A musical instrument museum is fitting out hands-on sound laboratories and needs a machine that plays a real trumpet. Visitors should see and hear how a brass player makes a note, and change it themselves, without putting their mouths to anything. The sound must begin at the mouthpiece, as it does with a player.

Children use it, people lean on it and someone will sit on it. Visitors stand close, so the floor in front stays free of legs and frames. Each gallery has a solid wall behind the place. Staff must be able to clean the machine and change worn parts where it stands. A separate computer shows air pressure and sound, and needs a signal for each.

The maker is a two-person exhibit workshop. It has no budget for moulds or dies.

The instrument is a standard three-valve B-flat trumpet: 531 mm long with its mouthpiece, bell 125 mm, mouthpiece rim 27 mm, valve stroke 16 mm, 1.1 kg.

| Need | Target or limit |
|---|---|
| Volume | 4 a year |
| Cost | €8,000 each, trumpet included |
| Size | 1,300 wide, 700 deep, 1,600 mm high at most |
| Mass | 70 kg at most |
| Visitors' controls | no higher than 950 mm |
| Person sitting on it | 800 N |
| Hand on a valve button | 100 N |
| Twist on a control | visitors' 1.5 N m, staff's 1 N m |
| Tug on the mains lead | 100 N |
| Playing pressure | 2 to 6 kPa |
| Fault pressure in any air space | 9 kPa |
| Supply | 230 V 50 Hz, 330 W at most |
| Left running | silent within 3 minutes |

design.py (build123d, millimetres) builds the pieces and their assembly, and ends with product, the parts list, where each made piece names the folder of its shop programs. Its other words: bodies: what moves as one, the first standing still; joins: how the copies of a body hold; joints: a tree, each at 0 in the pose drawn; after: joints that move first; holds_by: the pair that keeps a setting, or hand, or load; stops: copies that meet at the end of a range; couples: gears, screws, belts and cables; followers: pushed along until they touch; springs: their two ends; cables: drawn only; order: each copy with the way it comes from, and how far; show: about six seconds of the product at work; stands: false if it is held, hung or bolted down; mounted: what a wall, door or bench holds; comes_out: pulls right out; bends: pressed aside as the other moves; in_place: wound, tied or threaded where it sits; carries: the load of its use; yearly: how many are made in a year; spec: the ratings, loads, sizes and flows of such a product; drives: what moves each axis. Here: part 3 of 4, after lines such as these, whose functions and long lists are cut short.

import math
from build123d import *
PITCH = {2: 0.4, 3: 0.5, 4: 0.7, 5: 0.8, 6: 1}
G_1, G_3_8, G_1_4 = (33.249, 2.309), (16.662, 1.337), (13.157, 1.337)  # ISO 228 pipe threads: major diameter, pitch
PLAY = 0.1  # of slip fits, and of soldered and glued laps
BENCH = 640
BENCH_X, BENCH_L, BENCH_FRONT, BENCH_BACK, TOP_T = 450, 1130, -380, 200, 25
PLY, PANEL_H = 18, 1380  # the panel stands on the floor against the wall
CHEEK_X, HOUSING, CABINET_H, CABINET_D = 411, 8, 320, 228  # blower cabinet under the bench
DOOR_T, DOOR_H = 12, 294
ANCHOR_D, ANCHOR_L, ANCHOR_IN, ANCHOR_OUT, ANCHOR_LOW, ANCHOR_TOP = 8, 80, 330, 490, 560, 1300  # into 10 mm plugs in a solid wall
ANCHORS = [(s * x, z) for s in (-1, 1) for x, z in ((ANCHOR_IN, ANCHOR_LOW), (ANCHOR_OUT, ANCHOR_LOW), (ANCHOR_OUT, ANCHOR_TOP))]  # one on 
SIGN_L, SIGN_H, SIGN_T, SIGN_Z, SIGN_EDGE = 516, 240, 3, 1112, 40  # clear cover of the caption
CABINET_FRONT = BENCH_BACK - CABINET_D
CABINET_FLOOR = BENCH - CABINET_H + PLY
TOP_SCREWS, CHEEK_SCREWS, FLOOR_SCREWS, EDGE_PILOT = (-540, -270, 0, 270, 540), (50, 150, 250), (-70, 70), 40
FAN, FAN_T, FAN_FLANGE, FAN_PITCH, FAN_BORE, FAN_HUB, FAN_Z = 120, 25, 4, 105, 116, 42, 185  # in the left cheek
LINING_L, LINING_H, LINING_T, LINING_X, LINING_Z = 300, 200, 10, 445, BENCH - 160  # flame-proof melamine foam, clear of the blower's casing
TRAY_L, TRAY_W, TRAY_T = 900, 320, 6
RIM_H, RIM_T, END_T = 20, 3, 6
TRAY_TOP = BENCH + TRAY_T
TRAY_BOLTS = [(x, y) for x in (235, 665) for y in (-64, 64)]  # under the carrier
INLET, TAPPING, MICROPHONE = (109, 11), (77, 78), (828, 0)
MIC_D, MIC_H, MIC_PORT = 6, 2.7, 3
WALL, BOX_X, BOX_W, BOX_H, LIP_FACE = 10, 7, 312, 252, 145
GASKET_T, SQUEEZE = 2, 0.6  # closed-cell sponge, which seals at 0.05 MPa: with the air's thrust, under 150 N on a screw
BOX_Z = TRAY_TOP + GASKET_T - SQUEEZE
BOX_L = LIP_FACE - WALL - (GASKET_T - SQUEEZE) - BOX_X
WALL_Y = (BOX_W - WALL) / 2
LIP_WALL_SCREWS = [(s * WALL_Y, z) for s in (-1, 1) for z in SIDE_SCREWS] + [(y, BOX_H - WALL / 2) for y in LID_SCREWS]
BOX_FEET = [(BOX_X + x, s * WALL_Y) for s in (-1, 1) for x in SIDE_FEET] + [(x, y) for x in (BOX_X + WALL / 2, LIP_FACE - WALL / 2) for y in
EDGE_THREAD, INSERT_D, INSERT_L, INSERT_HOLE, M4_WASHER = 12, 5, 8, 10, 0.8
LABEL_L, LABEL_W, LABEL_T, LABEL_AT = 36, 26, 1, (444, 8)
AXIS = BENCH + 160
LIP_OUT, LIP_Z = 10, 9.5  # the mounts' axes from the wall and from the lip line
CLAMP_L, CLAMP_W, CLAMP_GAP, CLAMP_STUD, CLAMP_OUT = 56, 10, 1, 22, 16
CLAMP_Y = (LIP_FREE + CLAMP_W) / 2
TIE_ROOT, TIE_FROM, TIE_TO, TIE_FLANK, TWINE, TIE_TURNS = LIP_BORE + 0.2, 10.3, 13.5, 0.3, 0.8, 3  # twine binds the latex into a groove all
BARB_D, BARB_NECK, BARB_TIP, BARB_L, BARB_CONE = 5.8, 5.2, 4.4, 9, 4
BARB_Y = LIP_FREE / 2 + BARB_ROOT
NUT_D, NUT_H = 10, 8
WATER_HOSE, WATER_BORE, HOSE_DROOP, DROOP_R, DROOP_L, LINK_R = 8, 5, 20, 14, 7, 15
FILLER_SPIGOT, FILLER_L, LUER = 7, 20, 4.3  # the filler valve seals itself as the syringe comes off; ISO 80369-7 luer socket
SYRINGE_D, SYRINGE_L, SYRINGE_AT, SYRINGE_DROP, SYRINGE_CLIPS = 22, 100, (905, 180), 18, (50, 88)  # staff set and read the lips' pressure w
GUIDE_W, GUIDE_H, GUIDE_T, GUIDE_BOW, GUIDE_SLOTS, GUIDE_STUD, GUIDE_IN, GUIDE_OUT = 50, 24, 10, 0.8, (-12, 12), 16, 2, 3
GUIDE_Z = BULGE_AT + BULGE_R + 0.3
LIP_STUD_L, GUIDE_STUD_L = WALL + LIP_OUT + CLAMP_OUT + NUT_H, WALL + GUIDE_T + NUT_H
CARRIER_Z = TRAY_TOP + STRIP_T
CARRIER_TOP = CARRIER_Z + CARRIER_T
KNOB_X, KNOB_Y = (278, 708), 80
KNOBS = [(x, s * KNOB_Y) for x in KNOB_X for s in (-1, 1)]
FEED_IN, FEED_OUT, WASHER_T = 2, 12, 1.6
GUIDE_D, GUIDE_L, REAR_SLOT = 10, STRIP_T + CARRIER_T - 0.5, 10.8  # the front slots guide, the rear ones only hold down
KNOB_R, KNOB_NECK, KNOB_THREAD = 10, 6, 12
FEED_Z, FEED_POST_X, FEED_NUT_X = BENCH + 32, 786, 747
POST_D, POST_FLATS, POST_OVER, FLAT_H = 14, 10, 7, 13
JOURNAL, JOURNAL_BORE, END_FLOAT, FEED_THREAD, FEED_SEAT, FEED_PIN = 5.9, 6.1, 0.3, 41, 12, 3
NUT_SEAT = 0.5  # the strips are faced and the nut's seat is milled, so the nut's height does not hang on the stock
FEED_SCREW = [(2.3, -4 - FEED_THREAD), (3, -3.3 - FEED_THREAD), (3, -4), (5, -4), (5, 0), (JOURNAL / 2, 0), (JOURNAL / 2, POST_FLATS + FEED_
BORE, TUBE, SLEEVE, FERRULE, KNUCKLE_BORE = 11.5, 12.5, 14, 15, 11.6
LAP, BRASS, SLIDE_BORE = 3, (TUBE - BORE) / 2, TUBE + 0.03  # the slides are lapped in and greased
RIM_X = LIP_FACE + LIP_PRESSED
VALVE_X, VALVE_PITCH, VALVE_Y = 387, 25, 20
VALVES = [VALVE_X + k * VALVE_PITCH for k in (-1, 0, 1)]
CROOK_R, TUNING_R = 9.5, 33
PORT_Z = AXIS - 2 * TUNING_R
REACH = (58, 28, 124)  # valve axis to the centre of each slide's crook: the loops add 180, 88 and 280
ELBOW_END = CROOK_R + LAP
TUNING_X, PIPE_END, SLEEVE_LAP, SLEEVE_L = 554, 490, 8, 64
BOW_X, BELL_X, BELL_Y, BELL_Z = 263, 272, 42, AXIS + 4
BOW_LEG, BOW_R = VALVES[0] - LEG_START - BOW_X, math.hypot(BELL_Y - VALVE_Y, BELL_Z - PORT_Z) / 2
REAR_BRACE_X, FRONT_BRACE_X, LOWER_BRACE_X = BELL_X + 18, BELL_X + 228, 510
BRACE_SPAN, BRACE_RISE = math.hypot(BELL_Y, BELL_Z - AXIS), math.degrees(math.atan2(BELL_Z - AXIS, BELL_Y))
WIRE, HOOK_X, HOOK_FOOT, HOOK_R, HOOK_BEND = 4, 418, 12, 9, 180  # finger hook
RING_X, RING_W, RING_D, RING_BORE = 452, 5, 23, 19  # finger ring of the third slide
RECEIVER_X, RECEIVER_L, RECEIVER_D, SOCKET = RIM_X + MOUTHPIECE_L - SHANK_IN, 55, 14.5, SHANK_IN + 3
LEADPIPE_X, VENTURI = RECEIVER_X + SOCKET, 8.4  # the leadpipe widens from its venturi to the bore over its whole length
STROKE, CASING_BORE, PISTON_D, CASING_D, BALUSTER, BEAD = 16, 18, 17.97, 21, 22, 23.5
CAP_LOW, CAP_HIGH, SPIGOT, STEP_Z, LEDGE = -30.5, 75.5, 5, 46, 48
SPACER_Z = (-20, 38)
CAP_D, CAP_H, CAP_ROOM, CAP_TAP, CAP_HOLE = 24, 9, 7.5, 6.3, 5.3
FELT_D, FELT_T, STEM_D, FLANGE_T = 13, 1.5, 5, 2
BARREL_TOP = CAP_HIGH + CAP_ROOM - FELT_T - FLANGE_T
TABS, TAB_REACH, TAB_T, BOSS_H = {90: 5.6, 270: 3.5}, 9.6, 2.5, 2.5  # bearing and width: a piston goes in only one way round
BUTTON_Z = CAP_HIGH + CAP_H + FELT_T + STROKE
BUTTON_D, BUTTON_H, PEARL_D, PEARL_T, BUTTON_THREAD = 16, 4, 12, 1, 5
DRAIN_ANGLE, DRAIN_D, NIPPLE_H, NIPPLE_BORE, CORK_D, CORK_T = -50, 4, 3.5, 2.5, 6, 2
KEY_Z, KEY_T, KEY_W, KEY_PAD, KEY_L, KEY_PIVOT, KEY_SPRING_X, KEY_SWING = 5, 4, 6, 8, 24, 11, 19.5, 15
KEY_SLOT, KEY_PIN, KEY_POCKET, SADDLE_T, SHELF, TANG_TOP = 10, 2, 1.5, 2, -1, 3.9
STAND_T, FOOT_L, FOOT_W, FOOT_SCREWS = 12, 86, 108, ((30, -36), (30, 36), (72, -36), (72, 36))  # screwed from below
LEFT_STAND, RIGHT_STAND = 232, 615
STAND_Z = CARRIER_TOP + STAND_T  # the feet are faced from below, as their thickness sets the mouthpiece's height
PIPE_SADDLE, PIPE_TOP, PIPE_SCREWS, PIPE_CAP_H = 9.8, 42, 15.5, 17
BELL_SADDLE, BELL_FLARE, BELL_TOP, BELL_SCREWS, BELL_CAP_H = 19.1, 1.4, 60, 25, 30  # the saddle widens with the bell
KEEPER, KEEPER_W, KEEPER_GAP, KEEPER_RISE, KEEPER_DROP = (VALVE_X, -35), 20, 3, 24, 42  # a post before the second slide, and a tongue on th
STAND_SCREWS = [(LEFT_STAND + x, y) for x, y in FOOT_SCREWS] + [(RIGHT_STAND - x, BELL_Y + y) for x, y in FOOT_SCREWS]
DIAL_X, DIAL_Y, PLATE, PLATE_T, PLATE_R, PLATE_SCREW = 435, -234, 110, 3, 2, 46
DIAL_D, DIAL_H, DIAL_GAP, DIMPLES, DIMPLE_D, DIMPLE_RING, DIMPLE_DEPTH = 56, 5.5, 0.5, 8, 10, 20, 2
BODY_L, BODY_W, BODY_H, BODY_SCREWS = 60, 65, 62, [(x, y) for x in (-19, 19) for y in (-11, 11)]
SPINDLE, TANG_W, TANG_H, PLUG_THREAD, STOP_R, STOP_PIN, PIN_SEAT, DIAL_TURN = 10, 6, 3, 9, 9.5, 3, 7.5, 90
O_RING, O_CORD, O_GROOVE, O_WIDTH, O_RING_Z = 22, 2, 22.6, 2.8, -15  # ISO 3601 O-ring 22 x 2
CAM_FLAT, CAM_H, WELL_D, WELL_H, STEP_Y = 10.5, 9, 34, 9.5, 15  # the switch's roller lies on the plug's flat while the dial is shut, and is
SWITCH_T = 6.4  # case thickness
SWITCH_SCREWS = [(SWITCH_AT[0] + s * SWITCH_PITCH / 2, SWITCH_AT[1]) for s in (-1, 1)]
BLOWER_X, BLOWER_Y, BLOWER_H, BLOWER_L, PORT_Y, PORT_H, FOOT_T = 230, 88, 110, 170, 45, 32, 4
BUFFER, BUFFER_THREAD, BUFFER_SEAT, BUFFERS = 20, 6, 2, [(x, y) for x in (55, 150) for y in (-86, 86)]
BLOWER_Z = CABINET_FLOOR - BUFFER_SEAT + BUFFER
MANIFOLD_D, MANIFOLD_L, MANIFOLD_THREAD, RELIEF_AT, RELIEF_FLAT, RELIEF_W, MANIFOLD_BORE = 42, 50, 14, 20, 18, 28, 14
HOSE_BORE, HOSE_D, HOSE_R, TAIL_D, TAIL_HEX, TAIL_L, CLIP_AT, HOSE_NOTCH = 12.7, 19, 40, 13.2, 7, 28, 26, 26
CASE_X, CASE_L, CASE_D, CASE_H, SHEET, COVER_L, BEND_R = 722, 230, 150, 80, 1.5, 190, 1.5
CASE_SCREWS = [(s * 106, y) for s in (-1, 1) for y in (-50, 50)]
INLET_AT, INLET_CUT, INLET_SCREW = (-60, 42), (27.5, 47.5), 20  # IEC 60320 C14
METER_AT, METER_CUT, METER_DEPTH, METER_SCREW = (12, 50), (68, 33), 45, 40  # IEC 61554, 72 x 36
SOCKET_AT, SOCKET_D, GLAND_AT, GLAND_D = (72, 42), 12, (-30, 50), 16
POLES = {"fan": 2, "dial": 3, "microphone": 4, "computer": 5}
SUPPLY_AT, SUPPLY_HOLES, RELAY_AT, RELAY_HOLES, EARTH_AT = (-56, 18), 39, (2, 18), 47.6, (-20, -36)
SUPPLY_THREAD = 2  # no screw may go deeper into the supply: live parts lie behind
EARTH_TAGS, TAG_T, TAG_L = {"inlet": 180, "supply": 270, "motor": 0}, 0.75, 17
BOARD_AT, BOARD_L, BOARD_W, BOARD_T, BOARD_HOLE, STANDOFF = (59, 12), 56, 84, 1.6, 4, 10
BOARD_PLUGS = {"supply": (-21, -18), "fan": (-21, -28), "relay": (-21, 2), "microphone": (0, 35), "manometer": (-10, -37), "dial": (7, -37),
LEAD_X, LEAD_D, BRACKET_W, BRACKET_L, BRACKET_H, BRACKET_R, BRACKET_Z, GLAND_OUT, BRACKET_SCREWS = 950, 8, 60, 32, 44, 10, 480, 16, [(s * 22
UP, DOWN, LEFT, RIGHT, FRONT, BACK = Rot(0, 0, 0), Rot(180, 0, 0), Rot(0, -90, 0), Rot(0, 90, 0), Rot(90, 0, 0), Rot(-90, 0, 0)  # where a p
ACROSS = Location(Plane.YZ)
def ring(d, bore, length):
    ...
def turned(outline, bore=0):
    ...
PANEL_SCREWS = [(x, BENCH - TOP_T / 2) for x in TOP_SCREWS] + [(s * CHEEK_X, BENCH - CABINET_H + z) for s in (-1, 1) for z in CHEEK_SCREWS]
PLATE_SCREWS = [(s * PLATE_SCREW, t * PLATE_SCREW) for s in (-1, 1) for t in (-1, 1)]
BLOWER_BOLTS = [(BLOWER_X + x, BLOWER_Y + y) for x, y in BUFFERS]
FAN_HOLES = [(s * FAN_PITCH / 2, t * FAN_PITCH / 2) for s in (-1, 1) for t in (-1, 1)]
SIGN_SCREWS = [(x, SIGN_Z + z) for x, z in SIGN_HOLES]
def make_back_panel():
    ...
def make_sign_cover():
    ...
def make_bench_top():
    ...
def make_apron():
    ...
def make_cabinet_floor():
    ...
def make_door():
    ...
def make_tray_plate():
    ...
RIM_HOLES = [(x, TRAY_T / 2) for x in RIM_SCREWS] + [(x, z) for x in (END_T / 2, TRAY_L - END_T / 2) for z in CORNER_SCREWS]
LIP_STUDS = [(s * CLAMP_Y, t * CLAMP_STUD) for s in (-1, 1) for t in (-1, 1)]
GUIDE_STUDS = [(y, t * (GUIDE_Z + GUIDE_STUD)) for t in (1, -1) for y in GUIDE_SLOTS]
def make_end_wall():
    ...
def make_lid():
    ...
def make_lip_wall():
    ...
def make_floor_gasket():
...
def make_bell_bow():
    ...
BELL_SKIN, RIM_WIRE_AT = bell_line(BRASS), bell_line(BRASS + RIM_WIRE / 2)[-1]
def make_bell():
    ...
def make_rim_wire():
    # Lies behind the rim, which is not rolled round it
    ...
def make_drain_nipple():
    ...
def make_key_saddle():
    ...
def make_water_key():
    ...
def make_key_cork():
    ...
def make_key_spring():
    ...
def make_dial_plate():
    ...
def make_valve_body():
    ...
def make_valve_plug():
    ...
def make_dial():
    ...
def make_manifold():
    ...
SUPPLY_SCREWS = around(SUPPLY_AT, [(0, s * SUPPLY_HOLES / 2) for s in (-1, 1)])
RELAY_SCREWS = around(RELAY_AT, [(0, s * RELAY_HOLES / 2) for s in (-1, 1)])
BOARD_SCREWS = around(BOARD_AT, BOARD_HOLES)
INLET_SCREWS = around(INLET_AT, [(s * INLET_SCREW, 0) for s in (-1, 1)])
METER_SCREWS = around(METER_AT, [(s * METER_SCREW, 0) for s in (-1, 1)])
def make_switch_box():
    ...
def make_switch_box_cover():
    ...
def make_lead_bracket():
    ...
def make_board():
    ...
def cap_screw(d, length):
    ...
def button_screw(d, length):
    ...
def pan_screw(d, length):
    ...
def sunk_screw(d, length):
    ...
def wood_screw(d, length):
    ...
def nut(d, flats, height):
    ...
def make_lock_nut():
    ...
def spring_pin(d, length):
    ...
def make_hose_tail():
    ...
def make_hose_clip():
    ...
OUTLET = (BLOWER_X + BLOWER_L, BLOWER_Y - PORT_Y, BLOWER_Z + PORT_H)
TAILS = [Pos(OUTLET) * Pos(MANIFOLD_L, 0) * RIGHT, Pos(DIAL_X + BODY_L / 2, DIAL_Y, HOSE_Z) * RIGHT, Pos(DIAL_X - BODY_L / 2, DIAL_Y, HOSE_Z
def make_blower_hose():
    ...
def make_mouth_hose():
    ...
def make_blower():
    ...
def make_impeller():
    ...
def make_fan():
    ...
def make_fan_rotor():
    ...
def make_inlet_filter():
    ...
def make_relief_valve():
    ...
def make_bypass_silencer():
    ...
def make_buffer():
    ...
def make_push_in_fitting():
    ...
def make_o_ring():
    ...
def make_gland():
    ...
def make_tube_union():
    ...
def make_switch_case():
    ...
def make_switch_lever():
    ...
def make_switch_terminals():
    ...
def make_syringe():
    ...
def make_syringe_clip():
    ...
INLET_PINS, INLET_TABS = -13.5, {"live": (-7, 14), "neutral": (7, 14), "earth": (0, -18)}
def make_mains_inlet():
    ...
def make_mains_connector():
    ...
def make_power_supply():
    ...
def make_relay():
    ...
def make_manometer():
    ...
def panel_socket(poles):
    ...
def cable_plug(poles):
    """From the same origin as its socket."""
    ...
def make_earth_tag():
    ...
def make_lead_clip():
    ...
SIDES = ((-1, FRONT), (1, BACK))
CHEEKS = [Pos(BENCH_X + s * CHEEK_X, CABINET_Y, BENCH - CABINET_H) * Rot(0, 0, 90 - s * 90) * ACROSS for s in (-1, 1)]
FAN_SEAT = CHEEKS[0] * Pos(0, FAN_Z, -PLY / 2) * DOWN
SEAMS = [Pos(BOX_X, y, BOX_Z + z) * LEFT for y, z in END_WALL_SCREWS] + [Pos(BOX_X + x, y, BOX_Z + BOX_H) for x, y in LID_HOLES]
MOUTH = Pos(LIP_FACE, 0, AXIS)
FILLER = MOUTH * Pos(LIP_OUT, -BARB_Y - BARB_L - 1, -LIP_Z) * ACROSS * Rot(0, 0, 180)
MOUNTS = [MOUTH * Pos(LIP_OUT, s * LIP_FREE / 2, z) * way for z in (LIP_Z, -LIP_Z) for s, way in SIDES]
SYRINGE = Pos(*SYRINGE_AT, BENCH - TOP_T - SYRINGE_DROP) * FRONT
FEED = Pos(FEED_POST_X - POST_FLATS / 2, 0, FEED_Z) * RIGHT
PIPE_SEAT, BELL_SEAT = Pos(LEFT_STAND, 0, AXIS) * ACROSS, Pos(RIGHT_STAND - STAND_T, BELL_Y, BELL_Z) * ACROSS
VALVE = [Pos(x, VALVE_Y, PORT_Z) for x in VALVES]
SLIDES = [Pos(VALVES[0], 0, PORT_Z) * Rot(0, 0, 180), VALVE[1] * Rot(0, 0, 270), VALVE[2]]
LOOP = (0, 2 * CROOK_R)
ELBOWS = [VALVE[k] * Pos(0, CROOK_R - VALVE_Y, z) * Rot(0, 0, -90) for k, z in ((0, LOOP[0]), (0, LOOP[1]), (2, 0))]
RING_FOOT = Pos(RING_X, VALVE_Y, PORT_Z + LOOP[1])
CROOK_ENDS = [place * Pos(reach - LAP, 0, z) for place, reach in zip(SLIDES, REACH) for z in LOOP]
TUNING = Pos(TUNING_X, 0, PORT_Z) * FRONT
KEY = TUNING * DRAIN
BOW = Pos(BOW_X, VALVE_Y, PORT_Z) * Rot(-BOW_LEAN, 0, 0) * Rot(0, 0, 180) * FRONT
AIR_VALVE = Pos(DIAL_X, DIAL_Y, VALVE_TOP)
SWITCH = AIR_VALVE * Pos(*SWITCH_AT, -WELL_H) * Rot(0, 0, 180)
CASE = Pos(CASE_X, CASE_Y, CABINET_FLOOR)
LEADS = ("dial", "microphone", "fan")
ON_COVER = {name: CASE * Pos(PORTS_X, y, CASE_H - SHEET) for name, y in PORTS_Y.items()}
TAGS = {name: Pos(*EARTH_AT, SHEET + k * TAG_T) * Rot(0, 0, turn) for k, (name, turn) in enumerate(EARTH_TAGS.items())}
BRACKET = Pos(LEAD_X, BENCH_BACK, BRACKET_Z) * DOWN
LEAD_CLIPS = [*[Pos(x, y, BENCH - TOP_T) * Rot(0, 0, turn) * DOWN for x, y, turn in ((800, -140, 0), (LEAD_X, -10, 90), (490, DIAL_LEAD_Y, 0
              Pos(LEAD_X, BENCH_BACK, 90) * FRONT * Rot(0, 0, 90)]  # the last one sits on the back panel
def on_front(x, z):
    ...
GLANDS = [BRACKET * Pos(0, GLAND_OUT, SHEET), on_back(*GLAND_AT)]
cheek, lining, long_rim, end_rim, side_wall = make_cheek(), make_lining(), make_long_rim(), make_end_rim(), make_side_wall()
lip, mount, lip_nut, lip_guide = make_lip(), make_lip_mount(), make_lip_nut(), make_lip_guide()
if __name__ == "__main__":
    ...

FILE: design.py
    strip, sleeve, knob, foot, gusset, pipe_pad, bell_pad = make_slide_strip(), make_guide_sleeve(), make_clamp_knob(), make_stand_foot(), make_gusset(), make_pipe_pad(), make_bell_pad()
    valve_casing, valve_piston, cap, felt, stem, button, pearl = make_casing(), make_piston(), make_valve_cap(), make_valve_felt(), make_valve_stem(), make_button(), make_pearl()
    guide, spring, knuckle, spacer, port_tube = make_valve_guide(), make_valve_spring(), make_knuckle(), make_casing_spacer(), make_port_tube()
    crook, elbow, ferrule, step_ferrule, insert = make_crook(), make_elbow(), make_ferrule(), make_step_ferrule(), turned([(INSERT_D / 2, -INSERT_L), (INSERT_D / 2, 0)], 4)
    tail, clip, buffer, gland, washer = make_hose_tail(), make_hose_clip(), make_buffer(), make_gland(), ring(12, 6.4, WASHER_T)
    long_screw, m4_sunk, m4_washer, m3_nut, m4_nut = wood_screw(5, 50), sunk_screw(4, 16), ring(9, 4.3, M4_WASHER), nut(3, 5.5, 2.4), nut(4, 7, 3.2)
    assembly = Compound(children=[
        Pos(BENCH_X, BENCH_BACK, 0) * FRONT * make_back_panel(),  # Back panel-1
        Pos(0, 0, BENCH) * make_bench_top(),  # Bench top-1
        Pos(BENCH_X, BENCH_FRONT, BENCH) * BACK * make_apron(),  # Apron-1
        *[place * cheek for place in CHEEKS],  # Cheek
        Pos(0, 0, CABINET_FLOOR) * make_cabinet_floor(),  # Cabinet floor-1
        Pos(0, CABINET_FRONT - DOOR_T, BENCH - CABINET_H) * FRONT * make_door(),  # Door-1
        *[Pos(LINING_X, y, LINING_Z) * way * lining for y, way in ((BENCH_BACK, FRONT), (CABINET_FRONT, BACK))],  # Lining
        *[Pos(BENCH_X + x, BENCH_BACK + PLY, z) * BACK * long_screw for x, z in PANEL_SCREWS],  # Panel screw
        *[place * Pos(y, PLY / 2, PLY / 2) * long_screw for place in CHEEKS for y in FLOOR_SCREWS],  # Floor screw
        *[Pos(BENCH_X + s * CHEEK_X, CABINET_FRONT - DOOR_T, BENCH - CABINET_H + z) * FRONT * long_screw for s in (-1, 1) for z in CHEEK_SCREWS],  # Door screw
        *[Pos(BENCH_X + x, BENCH_BACK, z) * FRONT * wood_screw(ANCHOR_D, ANCHOR_L) for x, z in ANCHORS],  # Anchor screw
        Pos(BENCH_X, BENCH_BACK, SIGN_Z) * FRONT * make_sign_cover(),  # Sign cover-1
        *[Pos(BENCH_X + x, BENCH_BACK - SIGN_T, z) * FRONT * pan_screw(2.9, 13) for x, z in SIGN_SCREWS],  # Sign screw
        FAN_SEAT * make_fan(),  # Fan-1
        FAN_SEAT * make_fan_rotor(),  # Fan rotor-1
        *[FAN_SEAT * Pos(x, y, -PLY) * DOWN * sunk_screw(4, 30) for x, y in FAN_HOLES],  # Fan screw
        *[FAN_SEAT * Pos(x, y, FAN_FLANGE) * make_lock_nut() for x, y in FAN_HOLES],  # Fan nut

        Pos(0, 0, BENCH) * make_tray_plate(),  # Tray plate-1
        *[Pos(0, y, BENCH) * FRONT * long_rim for y in (RIM_T - TRAY_W / 2, TRAY_W / 2)],  # Long rim
        *[Pos(x, 0, BENCH) * end_rim for x in (END_T / 2, TRAY_L - END_T / 2)],  # End rim
        *[Pos(x, s * TRAY_W / 2, BENCH + z) * way * button_screw(3, 10) for s, way in SIDES for x, z in RIM_HOLES],  # Rim screw
        *[Pos(x, y, BENCH - TOP_T) * DOWN * washer for x, y in TRAY_BOLTS],  # Tray washer
        *[Pos(x, y, BENCH - TOP_T - WASHER_T) * DOWN * cap_screw(6, 35) for x, y in TRAY_BOLTS],  # Tray bolt
        Pos(*TAPPING, BENCH) * DOWN * make_push_in_fitting(),  # Pressure tapping-1
        Pos(*MICROPHONE, BENCH) * turned([(MIC_D / 2, 0), (MIC_D / 2, MIC_H)]),  # Microphone-1

        Pos(0, 0, TRAY_TOP) * make_floor_gasket(),  # Floor gasket-1
        *[Pos(BOX_X, s * WALL_Y, BOX_Z) * FRONT * side_wall for s in (-1, 1)],  # Side wall
        Pos(BOX_X + WALL / 2, 0, BOX_Z) * ACROSS * make_end_wall(),  # End wall-1
        Pos(BOX_X, 0, BOX_Z + BOX_H - WALL / 2) * make_lid(),  # Lid-1
        Pos(BOX_X + BOX_L - SQUEEZE / 2, 0, BOX_Z) * ACROSS * make_wall_gasket(),  # Wall gasket-1
        Pos(LIP_FACE, 0, BOX_Z) * ACROSS * make_lip_wall(),  # Lip wall-1
        *[place * m4_washer for place in SEAMS],  # Seam washer
        *[place * Pos(0, 0, M4_WASHER) * button_screw(4, 20) for place in SEAMS],  # Seam screw
        *[Pos(BOX_X + BOX_L, y, BOX_Z + z) * RIGHT * insert for y, z in LIP_WALL_SCREWS],  # Wall insert
        *[Pos(LIP_FACE, y, BOX_Z + z) * RIGHT * m4_washer for y, z in LIP_WALL_SCREWS],  # Wall washer
        *[Pos(LIP_FACE + M4_WASHER, y, BOX_Z + z) * RIGHT * button_screw(4, 20) for y, z in LIP_WALL_SCREWS],  # Wall screw
        *[Pos(x, y, BOX_Z) * DOWN * insert for x, y in BOX_FEET],  # Foot insert
        *[Pos(x, y, BENCH) * DOWN * m4_sunk for x, y in BOX_FEET],  # Box screw
        Pos(*INLET, TRAY_TOP) * make_baffle(),  # Baffle-1

        *[MOUTH * way * lip for way in (UP, DOWN)],  # Lip
        *[place * mount for place in MOUNTS],  # Lip mount
        *[place * Pos(0, 0, (TIE_FROM + TIE_TO - TIE_TURNS * TWINE) / 2) * make_lip_tie() for place in MOUNTS],  # Lip tie
        *[MOUTH * Pos(0, s * CLAMP_Y) * Location(Plane.ZX) * make_lip_saddle() for s in (-1, 1)],  # Lip saddle
        *[MOUTH * Pos(LIP_OUT + CLAMP_OUT, s * CLAMP_Y) * Location(Plane.ZX) * DOWN * make_lip_clamp() for s in (-1, 1)],  # Lip clamp
        *[MOUTH * Pos(LIP_OUT + CLAMP_OUT + NUT_H, y, z) * RIGHT * turned([(2, -LIP_STUD_L), (2, 0)]) for y, z in LIP_STUDS],  # Lip stud
        *[MOUTH * way * Pos(0, 0, GUIDE_Z) * ACROSS * lip_guide for way in (UP, DOWN)],  # Lip guide
        *[MOUTH * Pos(GUIDE_T + NUT_H, y, z) * RIGHT * turned([(2, -GUIDE_STUD_L), (2, 0)]) for y, z in GUIDE_STUDS],  # Guide stud
        *[MOUTH * Pos(LIP_OUT + CLAMP_OUT, y, z) * RIGHT * lip_nut for y, z in LIP_STUDS],  # Lip nut
        *[MOUTH * Pos(GUIDE_T, y, z) * RIGHT * make_guide_nut() for y, z in GUIDE_STUDS],  # Guide nut
        MOUTH * Pos(LIP_OUT, -BARB_Y, LIP_Z) * FRONT * ring(WATER_HOSE, WATER_BORE, BARB_L),  # Cap sleeve-1
        MOUTH * Pos(LIP_OUT, -BARB_Y, LIP_Z) * FRONT * make_bleed_cap(),  # Bleed cap-1
        MOUTH * Pos(LIP_OUT, BARB_Y + BARB_L + 1, -LIP_Z) * ACROSS * make_link_hose(),  # Link hose-1
        FILLER * make_filler_hose(),  # Filler hose-1
        FILLER * Pos(0, DROOP_R) * Rot(0, 0, HOSE_DROOP) * Pos(DROOP_L - FILLER_SPIGOT, -DROOP_R) * RIGHT * make_filler_valve(),  # Filler valve-1
        SYRINGE * make_syringe(),  # Syringe-1
        *[Pos(SYRINGE_AT[0], SYRINGE_AT[1] - along_barrel, BENCH - TOP_T) * Rot(0, 0, 90) * DOWN * make_syringe_clip() for along_barrel in SYRINGE_CLIPS],  # Syringe clip

        *[Pos(0, s * KNOB_Y, TRAY_TOP) * strip for s in (-1, 1)],  # Slide strip
        *[Pos(x, y, BENCH) * DOWN * sunk_screw(6, 30) for x, y in KNOBS],  # Knob screw
        *[Pos(x, y, TRAY_TOP) * sleeve for x, y in KNOBS],  # Guide sleeve
        Pos(0, 0, CARRIER_Z) * make_carrier(),  # Carrier-1
        *[Pos(x, y, CARRIER_TOP) * ring(18, 6.4, WASHER_T) for x, y in KNOBS],  # Knob washer
        *[Pos(x, y, CARRIER_TOP + WASHER_T) * knob for x, y in KNOBS],  # Clamp knob
        Pos(*LABEL_AT, CARRIER_TOP) * make_label(),  # Label-1
        Pos(FEED_POST_X, 0, TRAY_TOP) * make_feed_post(),  # Feed post-1
        Pos(FEED_POST_X, 0, BENCH) * DOWN * sunk_screw(5, 16),  # Post screw-1
        Pos(FEED_NUT_X, 0, CARRIER_TOP - NUT_SEAT) * make_feed_nut(),  # Feed nut-1
        Pos(FEED_NUT_X, 0, CARRIER_Z) * DOWN * sunk_screw(5, 12),  # Nut screw-1
        Pos(*KEEPER, CARRIER_TOP) * make_slide_keeper(),  # Slide keeper-1
        Pos(*KEEPER, CARRIER_Z) * DOWN * sunk_screw(5, 16),  # Keeper screw-1
        FEED * make_feed_screw(),  # Feed screw-1
        FEED * Pos(0, 0, POST_FLATS + END_FLOAT) * make_feed_knob(),  # Feed knob-1
        FEED * Pos(-6, 0, POST_FLATS + END_FLOAT + FEED_PIN) * RIGHT * spring_pin(2, 12),  # Feed pin-1

        *[place * foot for place in (Pos(LEFT_STAND, 0, CARRIER_TOP), Pos(RIGHT_STAND, BELL_Y, CARRIER_TOP) * Rot(0, 0, 180))],  # Stand foot
        Pos(LEFT_STAND, 0, STAND_Z) * ACROSS * make_pipe_upright(),  # Pipe upright-1
        Pos(RIGHT_STAND - STAND_T, BELL_Y, STAND_Z) * ACROSS * make_bell_upright(),  # Bell upright-1
        *[place * FRONT * gusset for place in (Pos(LEFT_STAND + STAND_T, 0, STAND_Z), Pos(RIGHT_STAND - STAND_T, BELL_Y, STAND_Z) * Rot(0, 0, 180))],  # Gusset
        *[Pos(x, y, CARRIER_Z) * DOWN * m4_sunk for x, y in STAND_SCREWS],  # Stand screw
        *[PIPE_SEAT * Rot(0, 0, turn) * pipe_pad for turn in (180, 0)],  # Pipe pad
        *[BELL_SEAT * Rot(0, 0, turn) * bell_pad for turn in (180, 0)],  # Bell pad
        PIPE_SEAT * make_pipe_cap(),  # Pipe cap-1
        BELL_SEAT * make_bell_cap(),  # Bell cap-1
        *[PIPE_SEAT * Pos(s * PIPE_SCREWS, PIPE_CAP_H, STAND_T / 2) * BACK * cap_screw(4, 25) for s in (-1, 1)],  # Pipe cap screw
        *[BELL_SEAT * Pos(s * BELL_SCREWS, BELL_CAP_H, STAND_T / 2) * BACK * cap_screw(4, 40) for s in (-1, 1)],  # Bell cap screw

        Pos(RIM_X, 0, AXIS) * RIGHT * make_mouthpiece(),  # Mouthpiece-1
        Pos(RECEIVER_X, 0, AXIS) * RIGHT * make_receiver(),  # Receiver-1
        Pos(LEADPIPE_X, 0, AXIS) * RIGHT * make_leadpipe(),  # Leadpipe-1
        Pos(HOOK_X + HOOK_FOOT, 0, AXIS + leadpipe_r(HOOK_X + HOOK_FOOT) + WIRE / 2) * FRONT * make_finger_hook(),  # Finger hook-1

        *[Pos(PIPE_END - SLEEVE_LAP, 0, z) * RIGHT * make_tuning_sleeve() for z in (AXIS, PORT_Z)],  # Tuning sleeve
        TUNING * make_tuning_crook(),  # Tuning crook-1
        Pos(VALVES[2] + ELBOW_END, 0, PORT_Z) * RIGHT * make_lower_pipe(),  # Lower pipe-1
        KEY * make_drain_nipple(),  # Drain nipple-1
        KEY * FRONT * make_key_saddle(),  # Key saddle-1
        KEY * Pos(0, 0, KEY_Z) * make_water_key(),  # Water key-1
        KEY * Pos(0, 0, NIPPLE_H) * make_key_cork(),  # Key cork-1
        KEY * Pos(KEY_SPRING_X, 0, SHELF) * make_key_spring(),  # Key spring-1
        KEY * Pos(KEY_PIVOT, KEY_W / 2, KEY_Z + KEY_T / 2) * FRONT * spring_pin(KEY_PIN, KEY_W),  # Key pin-1
        *[place * valve_casing for place in VALVE[:2]],  # Casing
        VALVE[2] * make_third_casing(),  # Third casing-1
        *[place * ACROSS * knuckle for place in VALVE[:2]],  # Knuckle
        *[place * Pos(0, 0, z) * RIGHT * spacer for place in VALVE[:2] for z in SPACER_Z],  # Casing spacer
        Pos(VALVES[0], 0, AXIS) * BACK * make_pipe_post(),  # Pipe post-1
        Pos(VALVES[2], 0, AXIS) * BACK * make_third_pipe_post(),  # Third pipe post-1
        Pos(VALVES[2], VALVE_Y, BELL_Z) * BACK * make_bell_post(),  # Bell post-1
        *[place * ACROSS * port_tube for place in (SLIDES[1], SLIDES[1] * Pos(0, 0, LOOP[1]), VALVE[0] * Rot(0, 0, 180), SLIDES[2] * Pos(0, 0, LOOP[1]))],  # Port tube
        SLIDES[2] * ACROSS * make_third_slide_tube(),  # Third slide tube-1
        Pos(LOWER_BRACE_X, 0, PORT_Z) * BACK * make_lower_brace(),  # Lower brace-1
        *[SLIDES[0] * Pos(ELBOW_END, 0, z) * RIGHT * make_first_slide_tube() for z in LOOP],  # First slide tube
        *[place * Pos(0, 0, SLEEVE / 2) * make_slide_post() for place in (SLIDES[0] * Pos(REACH[0] - 5 * LAP, 0), RING_FOOT)],  # Slide post
        *[place * way * elbow for place, way in zip(ELBOWS, (DOWN, DOWN, UP))],  # Elbow
        *[place * Pos(reach, 0) * FRONT * crook for place, reach in zip(SLIDES, REACH)],  # Crook
        *[place * RIGHT * ferrule for place in (*CROOK_ENDS[:5], Pos(VALVES[2] + ELBOW_END, 0, PORT_Z))],  # Ferrule
        *[place * step_ferrule for place in (*[SLIDES[0] * Pos(ELBOW_END, 0, z) * RIGHT for z in LOOP], CROOK_ENDS[5] * LEFT)],  # Step ferrule
        Pos(BELL_X, BELL_Y, BELL_Z) * RIGHT * make_bell_ferrule(),  # Bell ferrule-1
        *[place * LEFT * make_first_slide_leg() for place in CROOK_ENDS[:2]],  # First slide leg
        *[place * LEFT * make_second_slide_leg() for place in CROOK_ENDS[2:4]],  # Second slide leg
        *[place * make_third_slide_leg() for place in (CROOK_ENDS[4] * LEFT, SLIDES[2] * Pos(CASING_D / 2, 0, LOOP[1]) * RIGHT)],  # Third slide leg
        CROOK_ENDS[5] * LEFT * make_third_slide_sleeve(),  # Third slide sleeve-1
        RING_FOOT * Pos(0, RING_W / 2, SLEEVE / 2 + SLIDE_POST_L + RING_D / 2) * FRONT * make_slide_ring(),  # Slide ring-1
        BOW * make_bell_bow(),  # Bell bow-1
        Pos(BELL_X, BELL_Y, BELL_Z) * RIGHT * make_bell(),  # Bell-1
        Pos(BELL_X + RIM_WIRE_AT.Y, BELL_Y, BELL_Z) * RIGHT * make_rim_wire(),  # Rim wire-1
        Pos(REAR_BRACE_X, 0, AXIS) * Rot(BRACE_RISE, 0, 0) * BACK * make_rear_brace(),  # Rear brace-1
        Pos(FRONT_BRACE_X, 0, AXIS) * Rot(BRACE_RISE, 0, 0) * BACK * make_front_brace(),  # Front brace-1
        *[place * valve_piston for place in VALVE[:2]],  # Piston
        VALVE[2] * make_third_piston(),  # Third piston-1
        *[place * Pos(0, 0, LEDGE) * guide for place in VALVE],  # Valve guide
        *[place * Pos(0, 0, LEDGE + TAB_T) * spring for place in VALVE],  # Valve spring
        *[place * Pos(0, 0, BARREL_TOP) * stem for place in VALVE],  # Valve stem
        *[place * Pos(0, 0, z) * felt for z in (BARREL_TOP + FLANGE_T, CAP_HIGH + CAP_H) for place in VALVE],  # Valve felt
        *[place * Pos(0, 0, z) * way * cap for z, way in ((CAP_HIGH, UP), (CAP_LOW, DOWN)) for place in VALVE],  # Valve cap
        *[place * Pos(0, 0, BUTTON_Z) * button for place in VALVE],  # Button
        *[place * Pos(0, 0, BUTTON_Z + BUTTON_H - PEARL_T) * pearl for place in VALVE],  # Pearl

        Pos(DIAL_X, DIAL_Y, BENCH) * make_dial_plate(),  # Dial plate-1
        *[Pos(DIAL_X + x, DIAL_Y + y, BENCH) * wood_screw(3, 16) for x, y in PLATE_SCREWS],  # Plate screw
        AIR_VALVE * make_valve_body(),  # Air valve body-1
        *[AIR_VALVE * Pos(x, y, PLATE_T) * sunk_screw(3, 10) for x, y in BODY_SCREWS],  # Body screw
        AIR_VALVE * make_valve_plug(),  # Air valve plug-1
        AIR_VALVE * Pos(0, 0, O_RING_Z) * make_o_ring(),  # O-ring-1
        AIR_VALVE * Pos(STOP_R, 0, -PLAY - PIN_SEAT) * spring_pin(STOP_PIN, 10),  # Stop pin-1
        SWITCH * make_switch_case(),  # Dial switch-1
        SWITCH * make_switch_terminals(),  # Switch terminals-1
        SWITCH * make_switch_lever(),  # Switch lever-1
        *[AIR_VALVE * Pos(x, y, SWITCH_T - WELL_H) * cap_screw(2, 10) for x, y in SWITCH_SCREWS],  # Switch screw
        Pos(DIAL_X, DIAL_Y, BENCH + DIAL_GAP) * make_dial(),  # Dial-1
        Pos(DIAL_X, DIAL_Y, BENCH + DIAL_GAP + DIAL_H) * sunk_screw(3, 10),  # Dial screw-1
        *[place * tail for place in TAILS],  # Hose tail
        *[place * Pos(0, 0, CLIP_AT) * clip for place in TAILS],  # Hose clip
        make_blower_hose(),  # Blower hose-1
        make_mouth_hose(),  # Mouth hose-1

        Pos(BLOWER_X, BLOWER_Y, BLOWER_Z) * make_blower(),  # Blower-1
        Pos(BLOWER_X, BLOWER_Y, BLOWER_Z + BLOWER_H) * RIGHT * make_impeller(),  # Blower impeller-1
        Pos(OUTLET) * Pos(0, 2 * PORT_Y) * RIGHT * make_inlet_filter(),  # Inlet filter-1
        Pos(OUTLET) * RIGHT * Rot(0, 0, 180) * make_manifold(),  # Manifold-1
        Pos(OUTLET) * Pos(RELIEF_AT, 0, RELIEF_FLAT) * make_relief_valve(),  # Relief valve-1
        Pos(OUTLET) * Pos(RELIEF_AT, 0, -RELIEF_FLAT) * DOWN * make_bypass_silencer(),  # Bypass silencer-1
        *[Pos(x, y, CABINET_FLOOR - BUFFER_SEAT) * buffer for x, y in BLOWER_BOLTS],  # Buffer
        *[Pos(x, y, CABINET_FLOOR - PLY) * DOWN * washer for x, y in BLOWER_BOLTS],  # Buffer washer
        *[Pos(x, y, CABINET_FLOOR - PLY - WASHER_T) * DOWN * cap_screw(6, 22) for x, y in BLOWER_BOLTS],  # Buffer bolt
        *[Pos(x, y, BLOWER_Z + FOOT_T) * cap_screw(6, 8) for x, y in BLOWER_BOLTS],  # Blower bolt

        CASE * make_switch_box(),  # Switch box-1
        CASE * Pos(0, 0, SHEET) * Rot(0, 0, 90) * make_switch_box_cover(),  # Switch box cover-1
        *[CASE * Pos(x, y, 2 * SHEET) * pan_screw(4.2, 16) for x, y in CASE_SCREWS],  # Case screw
        on_front(*INLET_AT) * make_mains_inlet(),  # Mains inlet-1
        *[on_front(*place) * Pos(0, 0, 3) * sunk_screw(3, 10) for place in INLET_SCREWS],  # Inlet screw
        *[on_front(*place) * Pos(0, 0, -SHEET) * DOWN * m3_nut for place in INLET_SCREWS],  # Inlet nut
        on_front(*INLET_AT) * Pos(0, INLET_PINS, 3) * make_mains_connector(),  # Mains connector-1
        on_front(*METER_AT) * make_manometer(),  # Manometer-1
        *[on_front(*place) * Pos(0, 0, 3) * sunk_screw(3, 10) for place in METER_SCREWS],  # Meter screw
        *[on_front(*place) * Pos(0, 0, -SHEET) * DOWN * m3_nut for place in METER_SCREWS],  # Meter nut
        on_front(*SOCKET_AT) * Pos(0, 0, -SHEET) * panel_socket(POLES["computer"]),  # Computer socket-1
        ON_COVER["dial"] * panel_socket(POLES["dial"]),  # Dial socket-1
        ON_COVER["microphone"] * panel_socket(POLES["microphone"]),  # Microphone socket-1
        ON_COVER["fan"] * panel_socket(POLES["fan"]),  # Fan socket-1
        ON_COVER["tube"] * Pos(0, 0, SHEET) * make_tube_union(),  # Tube union-1
        *[place * nut(SOCKET_D, 14, 2) for place in (on_front(*SOCKET_AT), *[ON_COVER[lead] * Pos(0, 0, SHEET) for lead in LEADS], ON_COVER["tube"] * DOWN)],  # Socket nut
        ON_COVER["dial"] * cable_plug(POLES["dial"]),  # Dial plug-1
        ON_COVER["microphone"] * cable_plug(POLES["microphone"]),  # Microphone plug-1
        ON_COVER["fan"] * cable_plug(POLES["fan"]),  # Fan plug-1
        CASE * Pos(*SUPPLY_AT, SHEET) * make_power_supply(),  # Power supply-1
        *[CASE * Pos(place) * DOWN * button_screw(3, 3) for place in SUPPLY_SCREWS],  # Supply screw
        CASE * Pos(*RELAY_AT, SHEET) * make_relay(),  # Relay-1
        *[CASE * Pos(place) * DOWN * button_screw(4, 10) for place in (*RELAY_SCREWS, EARTH_AT)],  # Chassis screw
        *[CASE * place * make_earth_tag() for place in TAGS.values()],  # Earth tag
        CASE * Pos(*EARTH_AT, SHEET + 3 * TAG_T) * ring(8, 4.3, 0.5),  # Earth lock washer-1
        *[CASE * Pos(*place, SHEET + z) * m4_nut for place, z in zip((*RELAY_SCREWS, EARTH_AT), (3, 3, 3 * TAG_T + 0.5))],  # Chassis nut
        *[CASE * Pos(*place, SHEET) * nut(3, 5.5, STANDOFF) for place in BOARD_SCREWS],  # Standoff
        CASE * Pos(*BOARD_AT, SHEET + STANDOFF) * make_board(),  # Board-1
        *[CASE * Pos(*place, z) * way * button_screw(3, 6) for z, way in ((0, DOWN), (SHEET + STANDOFF + BOARD_T, UP)) for place in BOARD_SCREWS],  # Board screw
        BRACKET * make_lead_bracket(),  # Lead bracket-1
        *[BRACKET * Pos(x, SHEET, z) * BACK * pan_screw(2.9, 13) for x, z in BRACKET_SCREWS],  # Bracket screw
        *[place * gland for place in GLANDS],  # Gland
        *[place * Pos(0, 0, -SHEET) * DOWN * nut(GLAND_D, 19, 2.8) for place in GLANDS],  # Gland nut
        *[place * make_lead_clip() for place in LEAD_CLIPS],  # Lead clip
    ])


def n(piece, *numbers):
    return [f"{piece}-{k}" for k in numbers]


def each(piece, count):
    return n(piece, *range(1, count + 1))


def thread(d, start, end, pitch=None, male=False):
    """start and end: heights on the piece's z axis, or points."""
    ends = [[0, 0, p] if isinstance(p, (int, float)) else list(p) for p in (start, end)]
    return {"male": male, "d": d, "pitch": pitch or PITCH[d], "from": ends[0], "to": ends[1]}


def made(material, finish, names, **more):
    return {name: {"folder": name.lower().replace(" ", "_"), "material": material, "finish": finish, **more} for name in names.split(", ")}


def bought(name, finish, **more):
    return {"bought": name, "finish": finish, **more}


def of_trumpet(material, finish, names):
    return {name: bought(TRUMPET, finish, material=material) for name in names.split(", ")}


def copies_of(counts):
    return [copy for piece, count in counts.items() for copy in each(piece, count)]


def put(copies, way=None, travel=40):
    copies = copies if isinstance(copies, list) else [copies]
    if isinstance(way, list):
        return {"put": copies, "path": [list(move) for move in way]}
    return {"put": copies, "from": list(way), "travel": travel} if way else {"put": copies}


def group(name, *steps):
    return {"group": name, "steps": list(steps)}


def point(place, x=0, y=0, z=0):
    return list((place * Pos(x, y, z)).position)


def along(place, x=0, y=0, z=0):
    return tuple((place * Pos(x, y, z)).position - place.position)


def cable(d, finish, *stations):
    return {"d": d, "finish": finish, "through": [["bench", list(at), list(way)] for at, way in stations]}


def wire(finish, start, out, end, into, d=2):
    """A lead in the switch box, from terminal to terminal."""
    return cable(d, finish, (point(CASE, *start), out), (point(CASE, *end), into))


def lead_to(port, d, finish, *stations):
    """A lead or tube that ends from above in its plug or union on the switch box."""
    return cable(d, finish, *stations, (point(ON_COVER[port], z=70), ZM), (point(ON_COVER[port], z=35 if port in LEADS else 14), ZM))


def air(leg, **more):
    return {"of": "air", "bar": AIR_BAR, "in": AIR_PATH[leg], "out": AIR_PATH[leg + 1], **more}


XP, XM, YP, YM, ZP, ZM = (1, 0, 0), (-1, 0, 0), (0, 1, 0), (0, -1, 0), (0, 0, 1), (0, 0, -1)
TRUMPET = "B-flat trumpet with three Perinet valves, bore 11.5, bell 125, lacquered brass"
GOLD, CLEAR_ACRYLIC, WHITE, BLACK = "brass", "clear", "white plastic", "black plastic"
PISTONS = ["Piston-1", "Piston-2", "Third piston-1"]
SLIDE_NAMES, SLIDE_TUBES = ["first slide", "second slide", "third slide"], ["First slide tube-1", "Port tube-1", "Third slide tube-1"]
SLIDE_LEGS = [each("First slide leg", 2), each("Second slide leg", 2), ["Third slide leg-1", "Third slide sleeve-1"]]
SLIDE_FERRULES = [n("Ferrule", 1, 2), n("Ferrule", 3, 4), ["Ferrule-5", "Step ferrule-3"]]
SLIDE_OUT = (20.9, 4.2, 51.2)  # on its stands; lifted off them, the trumpet lets every slide pull out
TUNING_OUT, IN_TUNE = 9.7, 4  # drawn by about 4, the trumpet stands in B-flat
CLAMPS_OPEN, GUIDES = {f"clamp {k}": 180 for k in (1, 2, 3, 4)}, ("lip guide 1", "lip guide 2")
TAB = {name: (INLET_AT[0] + x, 32 - CASE_D / 2, INLET_AT[1] + y) for name, (x, y) in INLET_TABS.items()}
SUPPLY = {name: (SUPPLY_AT[0] + 7.62 * (k - 2), SUPPLY_AT[1] - 24, SHEET + 18) for k, name in enumerate(("live", "neutral", "earth", "minus", "plus"))}
RELAY = {name: (RELAY_AT[0] + x, RELAY_AT[1] + y, SHEET + 25) for name, x, y in (("line", -12.7, 22), ("load", 12.7, 22), ("plus", -12.7, -22), ("minus", 12.7, -22))}
PLUGS = {name: (BOARD_AT[0] + x, BOARD_AT[1] + y, SHEET + STANDOFF + BOARD_T) for name, (x, y) in BOARD_PLUGS.items()}
EARTH = {name: (point(place, TAG_L, 0, 2), along(place, -1)) for name, place in TAGS.items()}
CORD_END = (GLAND_AT[0], CASE_D / 2 - 12, GLAND_AT[1])
METER_BACK = METER_DEPTH - CASE_D / 2
CLIP_Z, HIGH_Z, REAR_Y = BENCH - TOP_T - 6.5, BENCH - 50, BENCH_BACK - 40
AIR_BAR = 0.09  # the relief valve's setting
AIR_PATH = [*[point(place, z=20) for place in TAILS[:3]], point(MOUTH, -WALL / 2), [RIM_X + 5, 0, AXIS], [LEADPIPE_X + 20, 0, AXIS], point(TUNING, TUNING_R, TUNING_R),
            point(BOW, BOW_R, BOW_R), [RIGHT_STAND, BELL_Y, BELL_Z]]  # blower, valve in and out, air hole, cup, leadpipe, tuning crook, bow, bell

TRUMPET_BODIES = {
    **{f"piston {k}": [PISTONS[k - 1], f"Valve stem-{k}", f"Valve felt-{k}", f"Button-{k}", f"Pearl-{k}"] for k in (1, 2, 3)},
    **{name: [f"Crook-{k + 1}"] + SLIDE_FERRULES[k] + SLIDE_LEGS[k] + ["Slide post-2", "Slide ring-1"] * (k == 2) for k, name in enumerate(SLIDE_NAMES)},
    "tuning slide": ["Tuning crook-1", "Drain nipple-1", "Key saddle-1", "Key spring-1"],
    "water key": ["Water key-1", "Key cork-1", "Key pin-1"],
}
TRUMPET_FRAME = ["Ferrule-6", "Third slide leg-2", *n("Valve felt", 4, 5, 6), *copies_of({
    "Receiver": 1, "Leadpipe": 1, "Finger hook": 1, "Tuning sleeve": 2, "Lower pipe": 1, "Casing": 2, "Third casing": 1, "Knuckle": 2, "Casing spacer": 4, "Pipe post": 1, "Third pipe post": 1, "Bell post": 1,
    "Port tube": 4, "Third slide tube": 1, "First slide tube": 2, "Slide post": 1, "Lower brace": 1, "Elbow": 3, "Step ferrule": 2, "Bell bow": 1, "Bell ferrule": 1, "Bell": 1, "Rim wire": 1,
    "Rear brace": 1, "Front brace": 1, "Valve guide": 3, "Valve spring": 3, "Valve cap": 6})]
VALVE_TOPS = [each("Valve spring", 3), each("Valve stem", 3) + each("Valve felt", 3), each("Valve cap", 3) + n("Valve felt", 4, 5, 6), each("Button", 3) + each("Pearl", 3)]  # unscrewed to change the springs
ON_CARRIER = copies_of({"Carrier": 1, "Label": 1, "Feed nut": 1, "Nut screw": 1, "Slide keeper": 1, "Keeper screw": 1, "Stand foot": 2, "Pipe upright": 1, "Bell upright": 1, "Gusset": 2, "Stand screw": 8, "Pipe pad": 2, "Bell pad": 2,
                        "Pipe cap": 1, "Bell cap": 1, "Pipe cap screw": 2, "Bell cap screw": 2, "Mouthpiece": 1})

PIECES = {
    **made("plywood", "maple", "Back panel, Bench top, Cheek, Cabinet floor, Door"),  # maple-faced
    **made("maple", "maple", "Apron"),
    **made("foam", "dark grey", "Lining"),
    **made("aluminium 6061-T6", "aluminium", "Tray plate, Long rim, End rim, Carrier, Feed post, Feed nut, Slide keeper, Dial plate, Air valve body, Manifold"),
    **made("aluminium 6061-T6", "black anodised aluminium", "Dial"),
    **made("aluminium 5052-H32", "aluminium", "Switch box, Switch box cover, Lead bracket"),
    **made("acrylic", CLEAR_ACRYLIC, "Side wall, End wall, Lid, Lip wall, Lip guide, Stand foot, Pipe upright, Bell upright, Gusset, Pipe cap, Bell cap, Sign cover"),
    **made("acrylic", WHITE, "Baffle, Label"),
    **made("acetal (POM)", WHITE, "Lip mount, Lip saddle, Lip clamp, Guide nut, Bleed cap"),  # no copper touches the latex or its water
    **made("acetal (POM)", BLACK, "Slide strip"),
    **made("foam", "black rubber", "Floor gasket"),  # EPDM sponge
    **made("foam", CLEAR_ACRYLIC, "Wall gasket"),  # translucent silicone sponge
    **made("rubber EPDM", "white rubber", "Pipe pad, Bell pad"),  # 40 Shore A
    **made("brass C360", GOLD, "Lip nut, Guide sleeve, Clamp knob, Feed screw, Feed knob, Air valve plug"),
    **made("FR4", "green", "Board"),
    **made("stainless steel 304", "stainless steel", "Valve spring"),  # coiled to a known rate, in place of the trumpet's own
    **of_trumpet("brass", GOLD, "Receiver, Leadpipe, Finger hook, Tuning sleeve, Tuning crook, Lower pipe, Casing, Third casing, Knuckle, Casing spacer, Valve cap, Button, Port tube, First slide tube, Third slide tube, "
                                "First slide leg, Second slide leg, Third slide leg, Third slide sleeve, Crook, Elbow, Ferrule, Step ferrule, Bell ferrule, Slide post, Slide ring, Bell bow, Bell, Rim wire, "
                                "Pipe post, Third pipe post, Bell post, Lower brace, Rear brace, Front brace, Drain nipple, Key saddle, Water key"),
    **of_trumpet("nickel silver", "nickel", "Piston, Third piston, Valve stem"),
    **of_trumpet("stainless steel 304", "stainless steel", "Key spring, Key pin"),
    **of_trumpet("acetal (POM)", WHITE, "Valve guide"),
    **of_trumpet("acrylic", WHITE, "Pearl"),
    **of_trumpet("felt", "dark grey", "Valve felt"),
    **of_trumpet("cork", "cork", "Key cork"),
    "Mouthpiece": bought("trumpet mouthpiece, cup 17, throat 3.7, silver-plated", "silver", material="brass"),
    **{name: {"bought": size} for size, names in {
        "WOOD 5x50": "Panel screw, Floor screw, Door screw", "ISO7089 M6": "Tray washer, Buffer washer", "ISO4762 M6x35": "Tray bolt", "ISO4762 M6x22": "Buffer bolt", "ISO4762 M6x8": "Blower bolt",
        f"WOOD {ANCHOR_D}x{ANCHOR_L}": "Anchor screw", "ISO10642 M4x30": "Fan screw", "ISO10511 M4": "Fan nut", "ISO10642 M6x30": "Knob screw",
        "ISO10642 M4x16": "Box screw, Stand screw", "ISO10642 M5x16": "Post screw, Keeper screw", "ISO10642 M5x12": "Nut screw", "ISO10642 M3x10": "Body screw, Inlet screw, Meter screw, Dial screw",
        "ORING 22x2": "O-ring", "TAPPING 4.2x16": "Case screw", "TAPPING 2.9x13": "Bracket screw, Sign screw", "INSERT M4x8": "Wall insert, Foot insert", "ISO4762 M2x10": "Switch screw",
        "ISO4032 M3": "Inlet nut, Meter nut", "ISO4032 M4": "Chassis nut", "ISO7380 M3x3": "Supply screw", "ISO7380 M3x6": "Board screw", "ISO7380 M4x10": "Chassis screw"}.items() for name in names.split(", ")},
    **{name: bought(f"slotted spring pin ISO 8752, {d} across, {length} long", "stainless steel", material="stainless spring steel 301", grams=grams)
       for name, d, length, grams in (("Feed pin", 2, 12, 0.2), ("Stop pin", STOP_PIN, 10, 0.35))},
    "Earth lock washer": bought("serrated lock washer DIN 6798 A, M4", "zinc steel", material="steel", grams=0.15),
    "Plate screw": bought("WOOD 3x16", "aluminium"),
    "Rim screw": bought("ISO7380 M3x10", "blackened steel"),
    "Wall screw": bought("ISO7380 M4x20", GOLD),
    "Wall washer": bought("ISO7089 M4", GOLD),
    "Seam screw": bought("ISO7380 M4x20", WHITE, material="PA6"),
    "Seam washer": bought("ISO7089 M4", WHITE, material="PA6"),
    "Lip stud": bought(f"ROD M4x{LIP_STUD_L}", GOLD),
    "Guide stud": bought(f"ROD M4x{GUIDE_STUD_L}", "stainless steel", material="stainless steel 304"),  # A2-70
    "Pipe cap screw": bought("ISO4762 M4x25", GOLD),
    "Bell cap screw": bought("ISO4762 M4x40", GOLD),
    "Knob washer": bought("large washer ISO 7093 M6, 6.4 x 18 x 1.6", "stainless steel", material="stainless steel", grams=2.8),
    "Lip": bought("latex tube 16 x 0.3, 98 long, filled with water", "#d8281e rubber", material="rubber NR", grams=1.5, flexible=True),  # the 20 g of water in each are not counted
    "Lip tie": bought("waxed polyester whipping twine 0.8, three turns", WHITE, material="PET", grams=0.1, flexible=True),
    "Filler valve": bought("self-sealing luer valve with barb for 5 mm hose, 2 bar", CLEAR_ACRYLIC, material="PC", grams=0.7),
    "Syringe": bought("screw syringe 20 mL with luer lock and gauge 0 to 25 kPa", CLEAR_ACRYLIC, material="PC", grams=95),
    "Syringe clip": bought("self-adhesive tool clip 22 mm", WHITE, material="pa6", grams=2.5, flexible=True),
    "Link hose": bought("silicone hose 5 x 8, 104 long", CLEAR_ACRYLIC, material="silicone", grams=3.8, flexible=True),
    "Cap sleeve": bought("silicone hose 5 x 8, 9 long", CLEAR_ACRYLIC, material="silicone", grams=0.3, flexible=True),
    "Filler hose": bought("silicone hose 5 x 8, 22 long", "#d8281e rubber", material="silicone", grams=1, flexible=True),
    "Blower hose": bought("wire-reinforced silicone air hose 12.7 x 19, 640 long", "grey rubber", material="silicone", grams=130, flexible=True),
    "Mouth hose": bought("wire-reinforced silicone air hose 12.7 x 19, 510 long", "grey rubber", material="silicone", grams=105, flexible=True),
    "Hose tail": bought("brass hose tail G3/8 for 1/2 inch hose", GOLD, material="brass", grams=36.5, threads=[thread(G_3_8[0], 0, -8, G_3_8[1], True)]),
    "Hose clip": bought("ear hose clip 19, 7 wide", "stainless steel", material="stainless steel", grams=3),
    "Pressure tapping": bought("push-in pneumatic fitting M5, 4 mm tube, straight, 10 bar", "nickel", material="brass", grams=7.6, threads=[thread(5, 0, -4, male=True)]),
    "Microphone": bought("omnidirectional electret microphone, 6 across, 2.7 high, 2 to 10 V", BLACK, material="aluminium", grams=0.3),
    "Blower": bought("side-channel blower with induction motor 230 V 200 W, 2800 rpm, 9.5 kPa, thermal cut-out, G1", "#8d949b paint", material="aluminium", grams=5600,
                     threads=[thread(G_1[0], (BLOWER_L, s * PORT_Y, PORT_H), (BLOWER_L - MANIFOLD_THREAD - 4, s * PORT_Y, PORT_H), G_1[1]) for s in (-1, 1)]),
    "Blower impeller": bought("side-channel blower with induction motor 230 V 200 W, 2800 rpm, 9.5 kPa, thermal cut-out, G1", "aluminium", material="aluminium", grams=900),
    **{name: bought("axial fan 120 x 120 x 25, 12 V 3.6 W, 135 m3/h", BLACK, material="PBT-GF30", grams=grams) for name, grams in (("Fan", 100), ("Fan rotor", 70))},
    "Inlet filter": bought("inlet filter and silencer G1, 64 x 82", "black paint", material="steel", grams=220, threads=[thread(G_1[0], 0, -MANIFOLD_THREAD, G_1[1], True)]),
    "Relief valve": bought("relief valve G1/4, 9 kPa", GOLD, material="brass", grams=70, threads=[thread(G_1_4[0], 0, -9, G_1_4[1], True)]),  # lifts only if the bypass is blocked
    "Bypass silencer": bought("straight-through exhaust silencer G3/8, 9 mm throat, 30 x 50", "aluminium", material="aluminium", grams=40, threads=[thread(G_3_8[0], 0, -9, G_3_8[1], True)]),
    **{name: bought("subminiature microswitch with lever, roller, 20 x 10, gold contacts, 0.1 A, solder", finish, material=material, grams=grams)
       for name, finish, material, grams in (("Dial switch", BLACK, "pbt", 1.3), ("Switch lever", "stainless steel", "stainless steel 301", 0.25), ("Switch terminals", "silver-plated", "brass", 0.28))},
    "Buffer": bought("rubber buffer mount 20 x 20 M6, two tapped holes, 40 Shore A, 38 N/mm", "black rubber", material="rubber NR", grams=17,
                     threads=[thread(6, 0, BUFFER_THREAD), thread(6, BUFFER, BUFFER - BUFFER_THREAD)]),
    "Mains inlet": bought("IEC appliance inlet with switch and fuse, C14, 10 A, screwed", BLACK, material="pa6", grams=30),
    "Mains connector": bought("rewirable IEC C13 connector, 10 A, with screw terminals and cord grip", "grey plastic", material="pvc", grams=35),
    "Power supply": bought("switch-mode power supply in a case, 230 V to 12 V 15 W, 1.3 A", "aluminium", material="aluminium", grams=130,
                           threads=[thread(3, (0, s * SUPPLY_HOLES / 2, 0), (0, s * SUPPLY_HOLES / 2, SUPPLY_THREAD)) for s in (-1, 1)]),
    "Relay": bought("panel-mount solid-state relay 230 V 10 A, zero-crossing, control 12 V", WHITE, material="plastic, potted", grams=103),
    "Manometer": bought("digital panel manometer 72 x 36 with screw flange, 0 to 20 kPa, 12 V, output 0 to 5 V", BLACK, material="ABS", grams=90),
    **{f"{name.capitalize()} socket": bought(f"circular panel connector M12 x 1, keyed, {poles} poles, 3 A", "nickel", material="zinc", grams=6, threads=[thread(SOCKET_D, 0, 9.5, 1, True)]) for name, poles in POLES.items()},
    **{f"{lead.capitalize()} plug": bought(f"circular cable plug M12 x 1, keyed, {POLES[lead]} poles, 3 A, with cable clamp", "nickel", material="zinc", grams=12, threads=[thread(SOCKET_D, 4.5, 9.5, 1)]) for lead in LEADS},
    "Tube union": bought("push-in bulkhead union M12 x 1, 4 mm tube, 10 bar", "nickel", material="brass", grams=16, threads=[thread(SOCKET_D, 0, -14, 1, True)]),
    "Socket nut": bought("panel nut M12 x 1", "nickel", material="brass", grams=1, threads=[thread(SOCKET_D, 0, 2, 1)]),
    "Earth tag": bought("earth ring terminal M4, crimped, 1.5 mm2", "tin", material="copper", grams=0.7),
    "Standoff": bought("brass spacer pillar, hexagon 5.5, 10 long, tapped M3 through", GOLD, material="brass", grams=1.8, threads=[thread(3, 0, STANDOFF)]),
    "Gland": bought("GLAND M16", GOLD, material="brass"),
    "Gland nut": bought("gland locknut M16 x 1.5", GOLD, material="brass", grams=2, threads=[thread(GLAND_D, 0, 2.8, 1.5)]),
    "Lead clip": bought("self-adhesive cable clip 8 mm", WHITE, material="pa6", grams=1.5),
}
for name, threads in {
    "Guide sleeve": [thread(6, 0, GUIDE_L)],
    "Clamp knob": [thread(6, 0, KNOB_THREAD)],
    "Feed screw": [thread(6, FEED_SCREW[2][1], FEED_SCREW[0][1], male=True)],
    "Feed nut": [thread(6, (-POST_D / 2, 0, NUT_POST_H), (POST_D / 2, 0, NUT_POST_H))],
}.items():
    PIECES[name]["threads"] = threads

CLIPS = each("Lead clip", len(LEAD_CLIPS) - 1) + each("Syringe clip", 2)  # under the bench
INSERTS = {"Side wall-1": (n("Wall insert", 1, 2, 3), n("Foot insert", 1, 2)), "Side wall-2": (n("Wall insert", 4, 5, 6), n("Foot insert", 3, 4)), "Lid-1": (n("Wall insert", 7, 8), []),
           "End wall-1": ([], n("Foot insert", 5, 6, 7)), "Lip wall-1": ([], n("Foot insert", 8, 9, 10))}
GLUED = [  # acrylic to acrylic is solvent-welded
    ("Bench top-1", "Apron-1"), ("Bench top-1", "Cheek-1"), ("Bench top-1", "Cheek-2"), ("Back panel-1", "Lining-1"), ("Back panel-1", "Lead clip-4"), ("Door-1", "Lining-2"), *[("Bench top-1", clip) for clip in CLIPS],
    *[(wall, other) for wall in each("Side wall", 2) for other in ("End wall-1", "Lid-1")], ("End wall-1", "Lid-1"), ("Tray plate-1", "Baffle-1"), ("Tray plate-1", "Microphone-1"), ("Carrier-1", "Label-1"),
    *[pair for k, plate in ((1, "Pipe upright-1"), (2, "Bell upright-1")) for pair in ((f"Stand foot-{k}", plate), (f"Stand foot-{k}", f"Gusset-{k}"), (plate, f"Gusset-{k}"))],
    ("Pipe upright-1", "Pipe pad-1"), ("Pipe cap-1", "Pipe pad-2"), ("Bell upright-1", "Bell pad-1"), ("Bell cap-1", "Bell pad-2")]
PRESSED = [("Feed knob-1", "Feed pin-1"), ("Feed screw-1", "Feed pin-1"), ("Air valve plug-1", "Stop pin-1"),
           *[(wall, insert) for wall, (facing, foot) in INSERTS.items() for insert in facing + foot],  # set warm
           ("Receiver-1", "Mouthpiece-1"),  # a taper, seated and drawn by hand
           ("Mains inlet-1", "Mains connector-1"),  # plugged in, and held by its contacts
           *[(f"Lip-{(k + 1) // 2}", f"Lip mount-{k}") for k in (1, 2, 3, 4)],  # stretched over the mounts
           ("Lip mount-1", "Cap sleeve-1"), ("Cap sleeve-1", "Bleed cap-1"), ("Lip mount-2", "Link hose-1"), ("Lip mount-4", "Link hose-1"), ("Lip mount-3", "Filler hose-1"), ("Filler hose-1", "Filler valve-1"),
           *zip(each("Hose tail", 4), ["Blower hose-1"] * 2 + ["Mouth hose-1"] * 2)]
CLAMPED = list(zip(each("Hose clip", 4), ["Blower hose-1"] * 2 + ["Mouth hose-1"] * 2)) + [(clip, "Syringe-1") for clip in each("Syringe clip", 2)]
TIED = [(f"Lip tie-{k}", f"Lip-{(k + 1) // 2}") for k in (1, 2, 3, 4)]
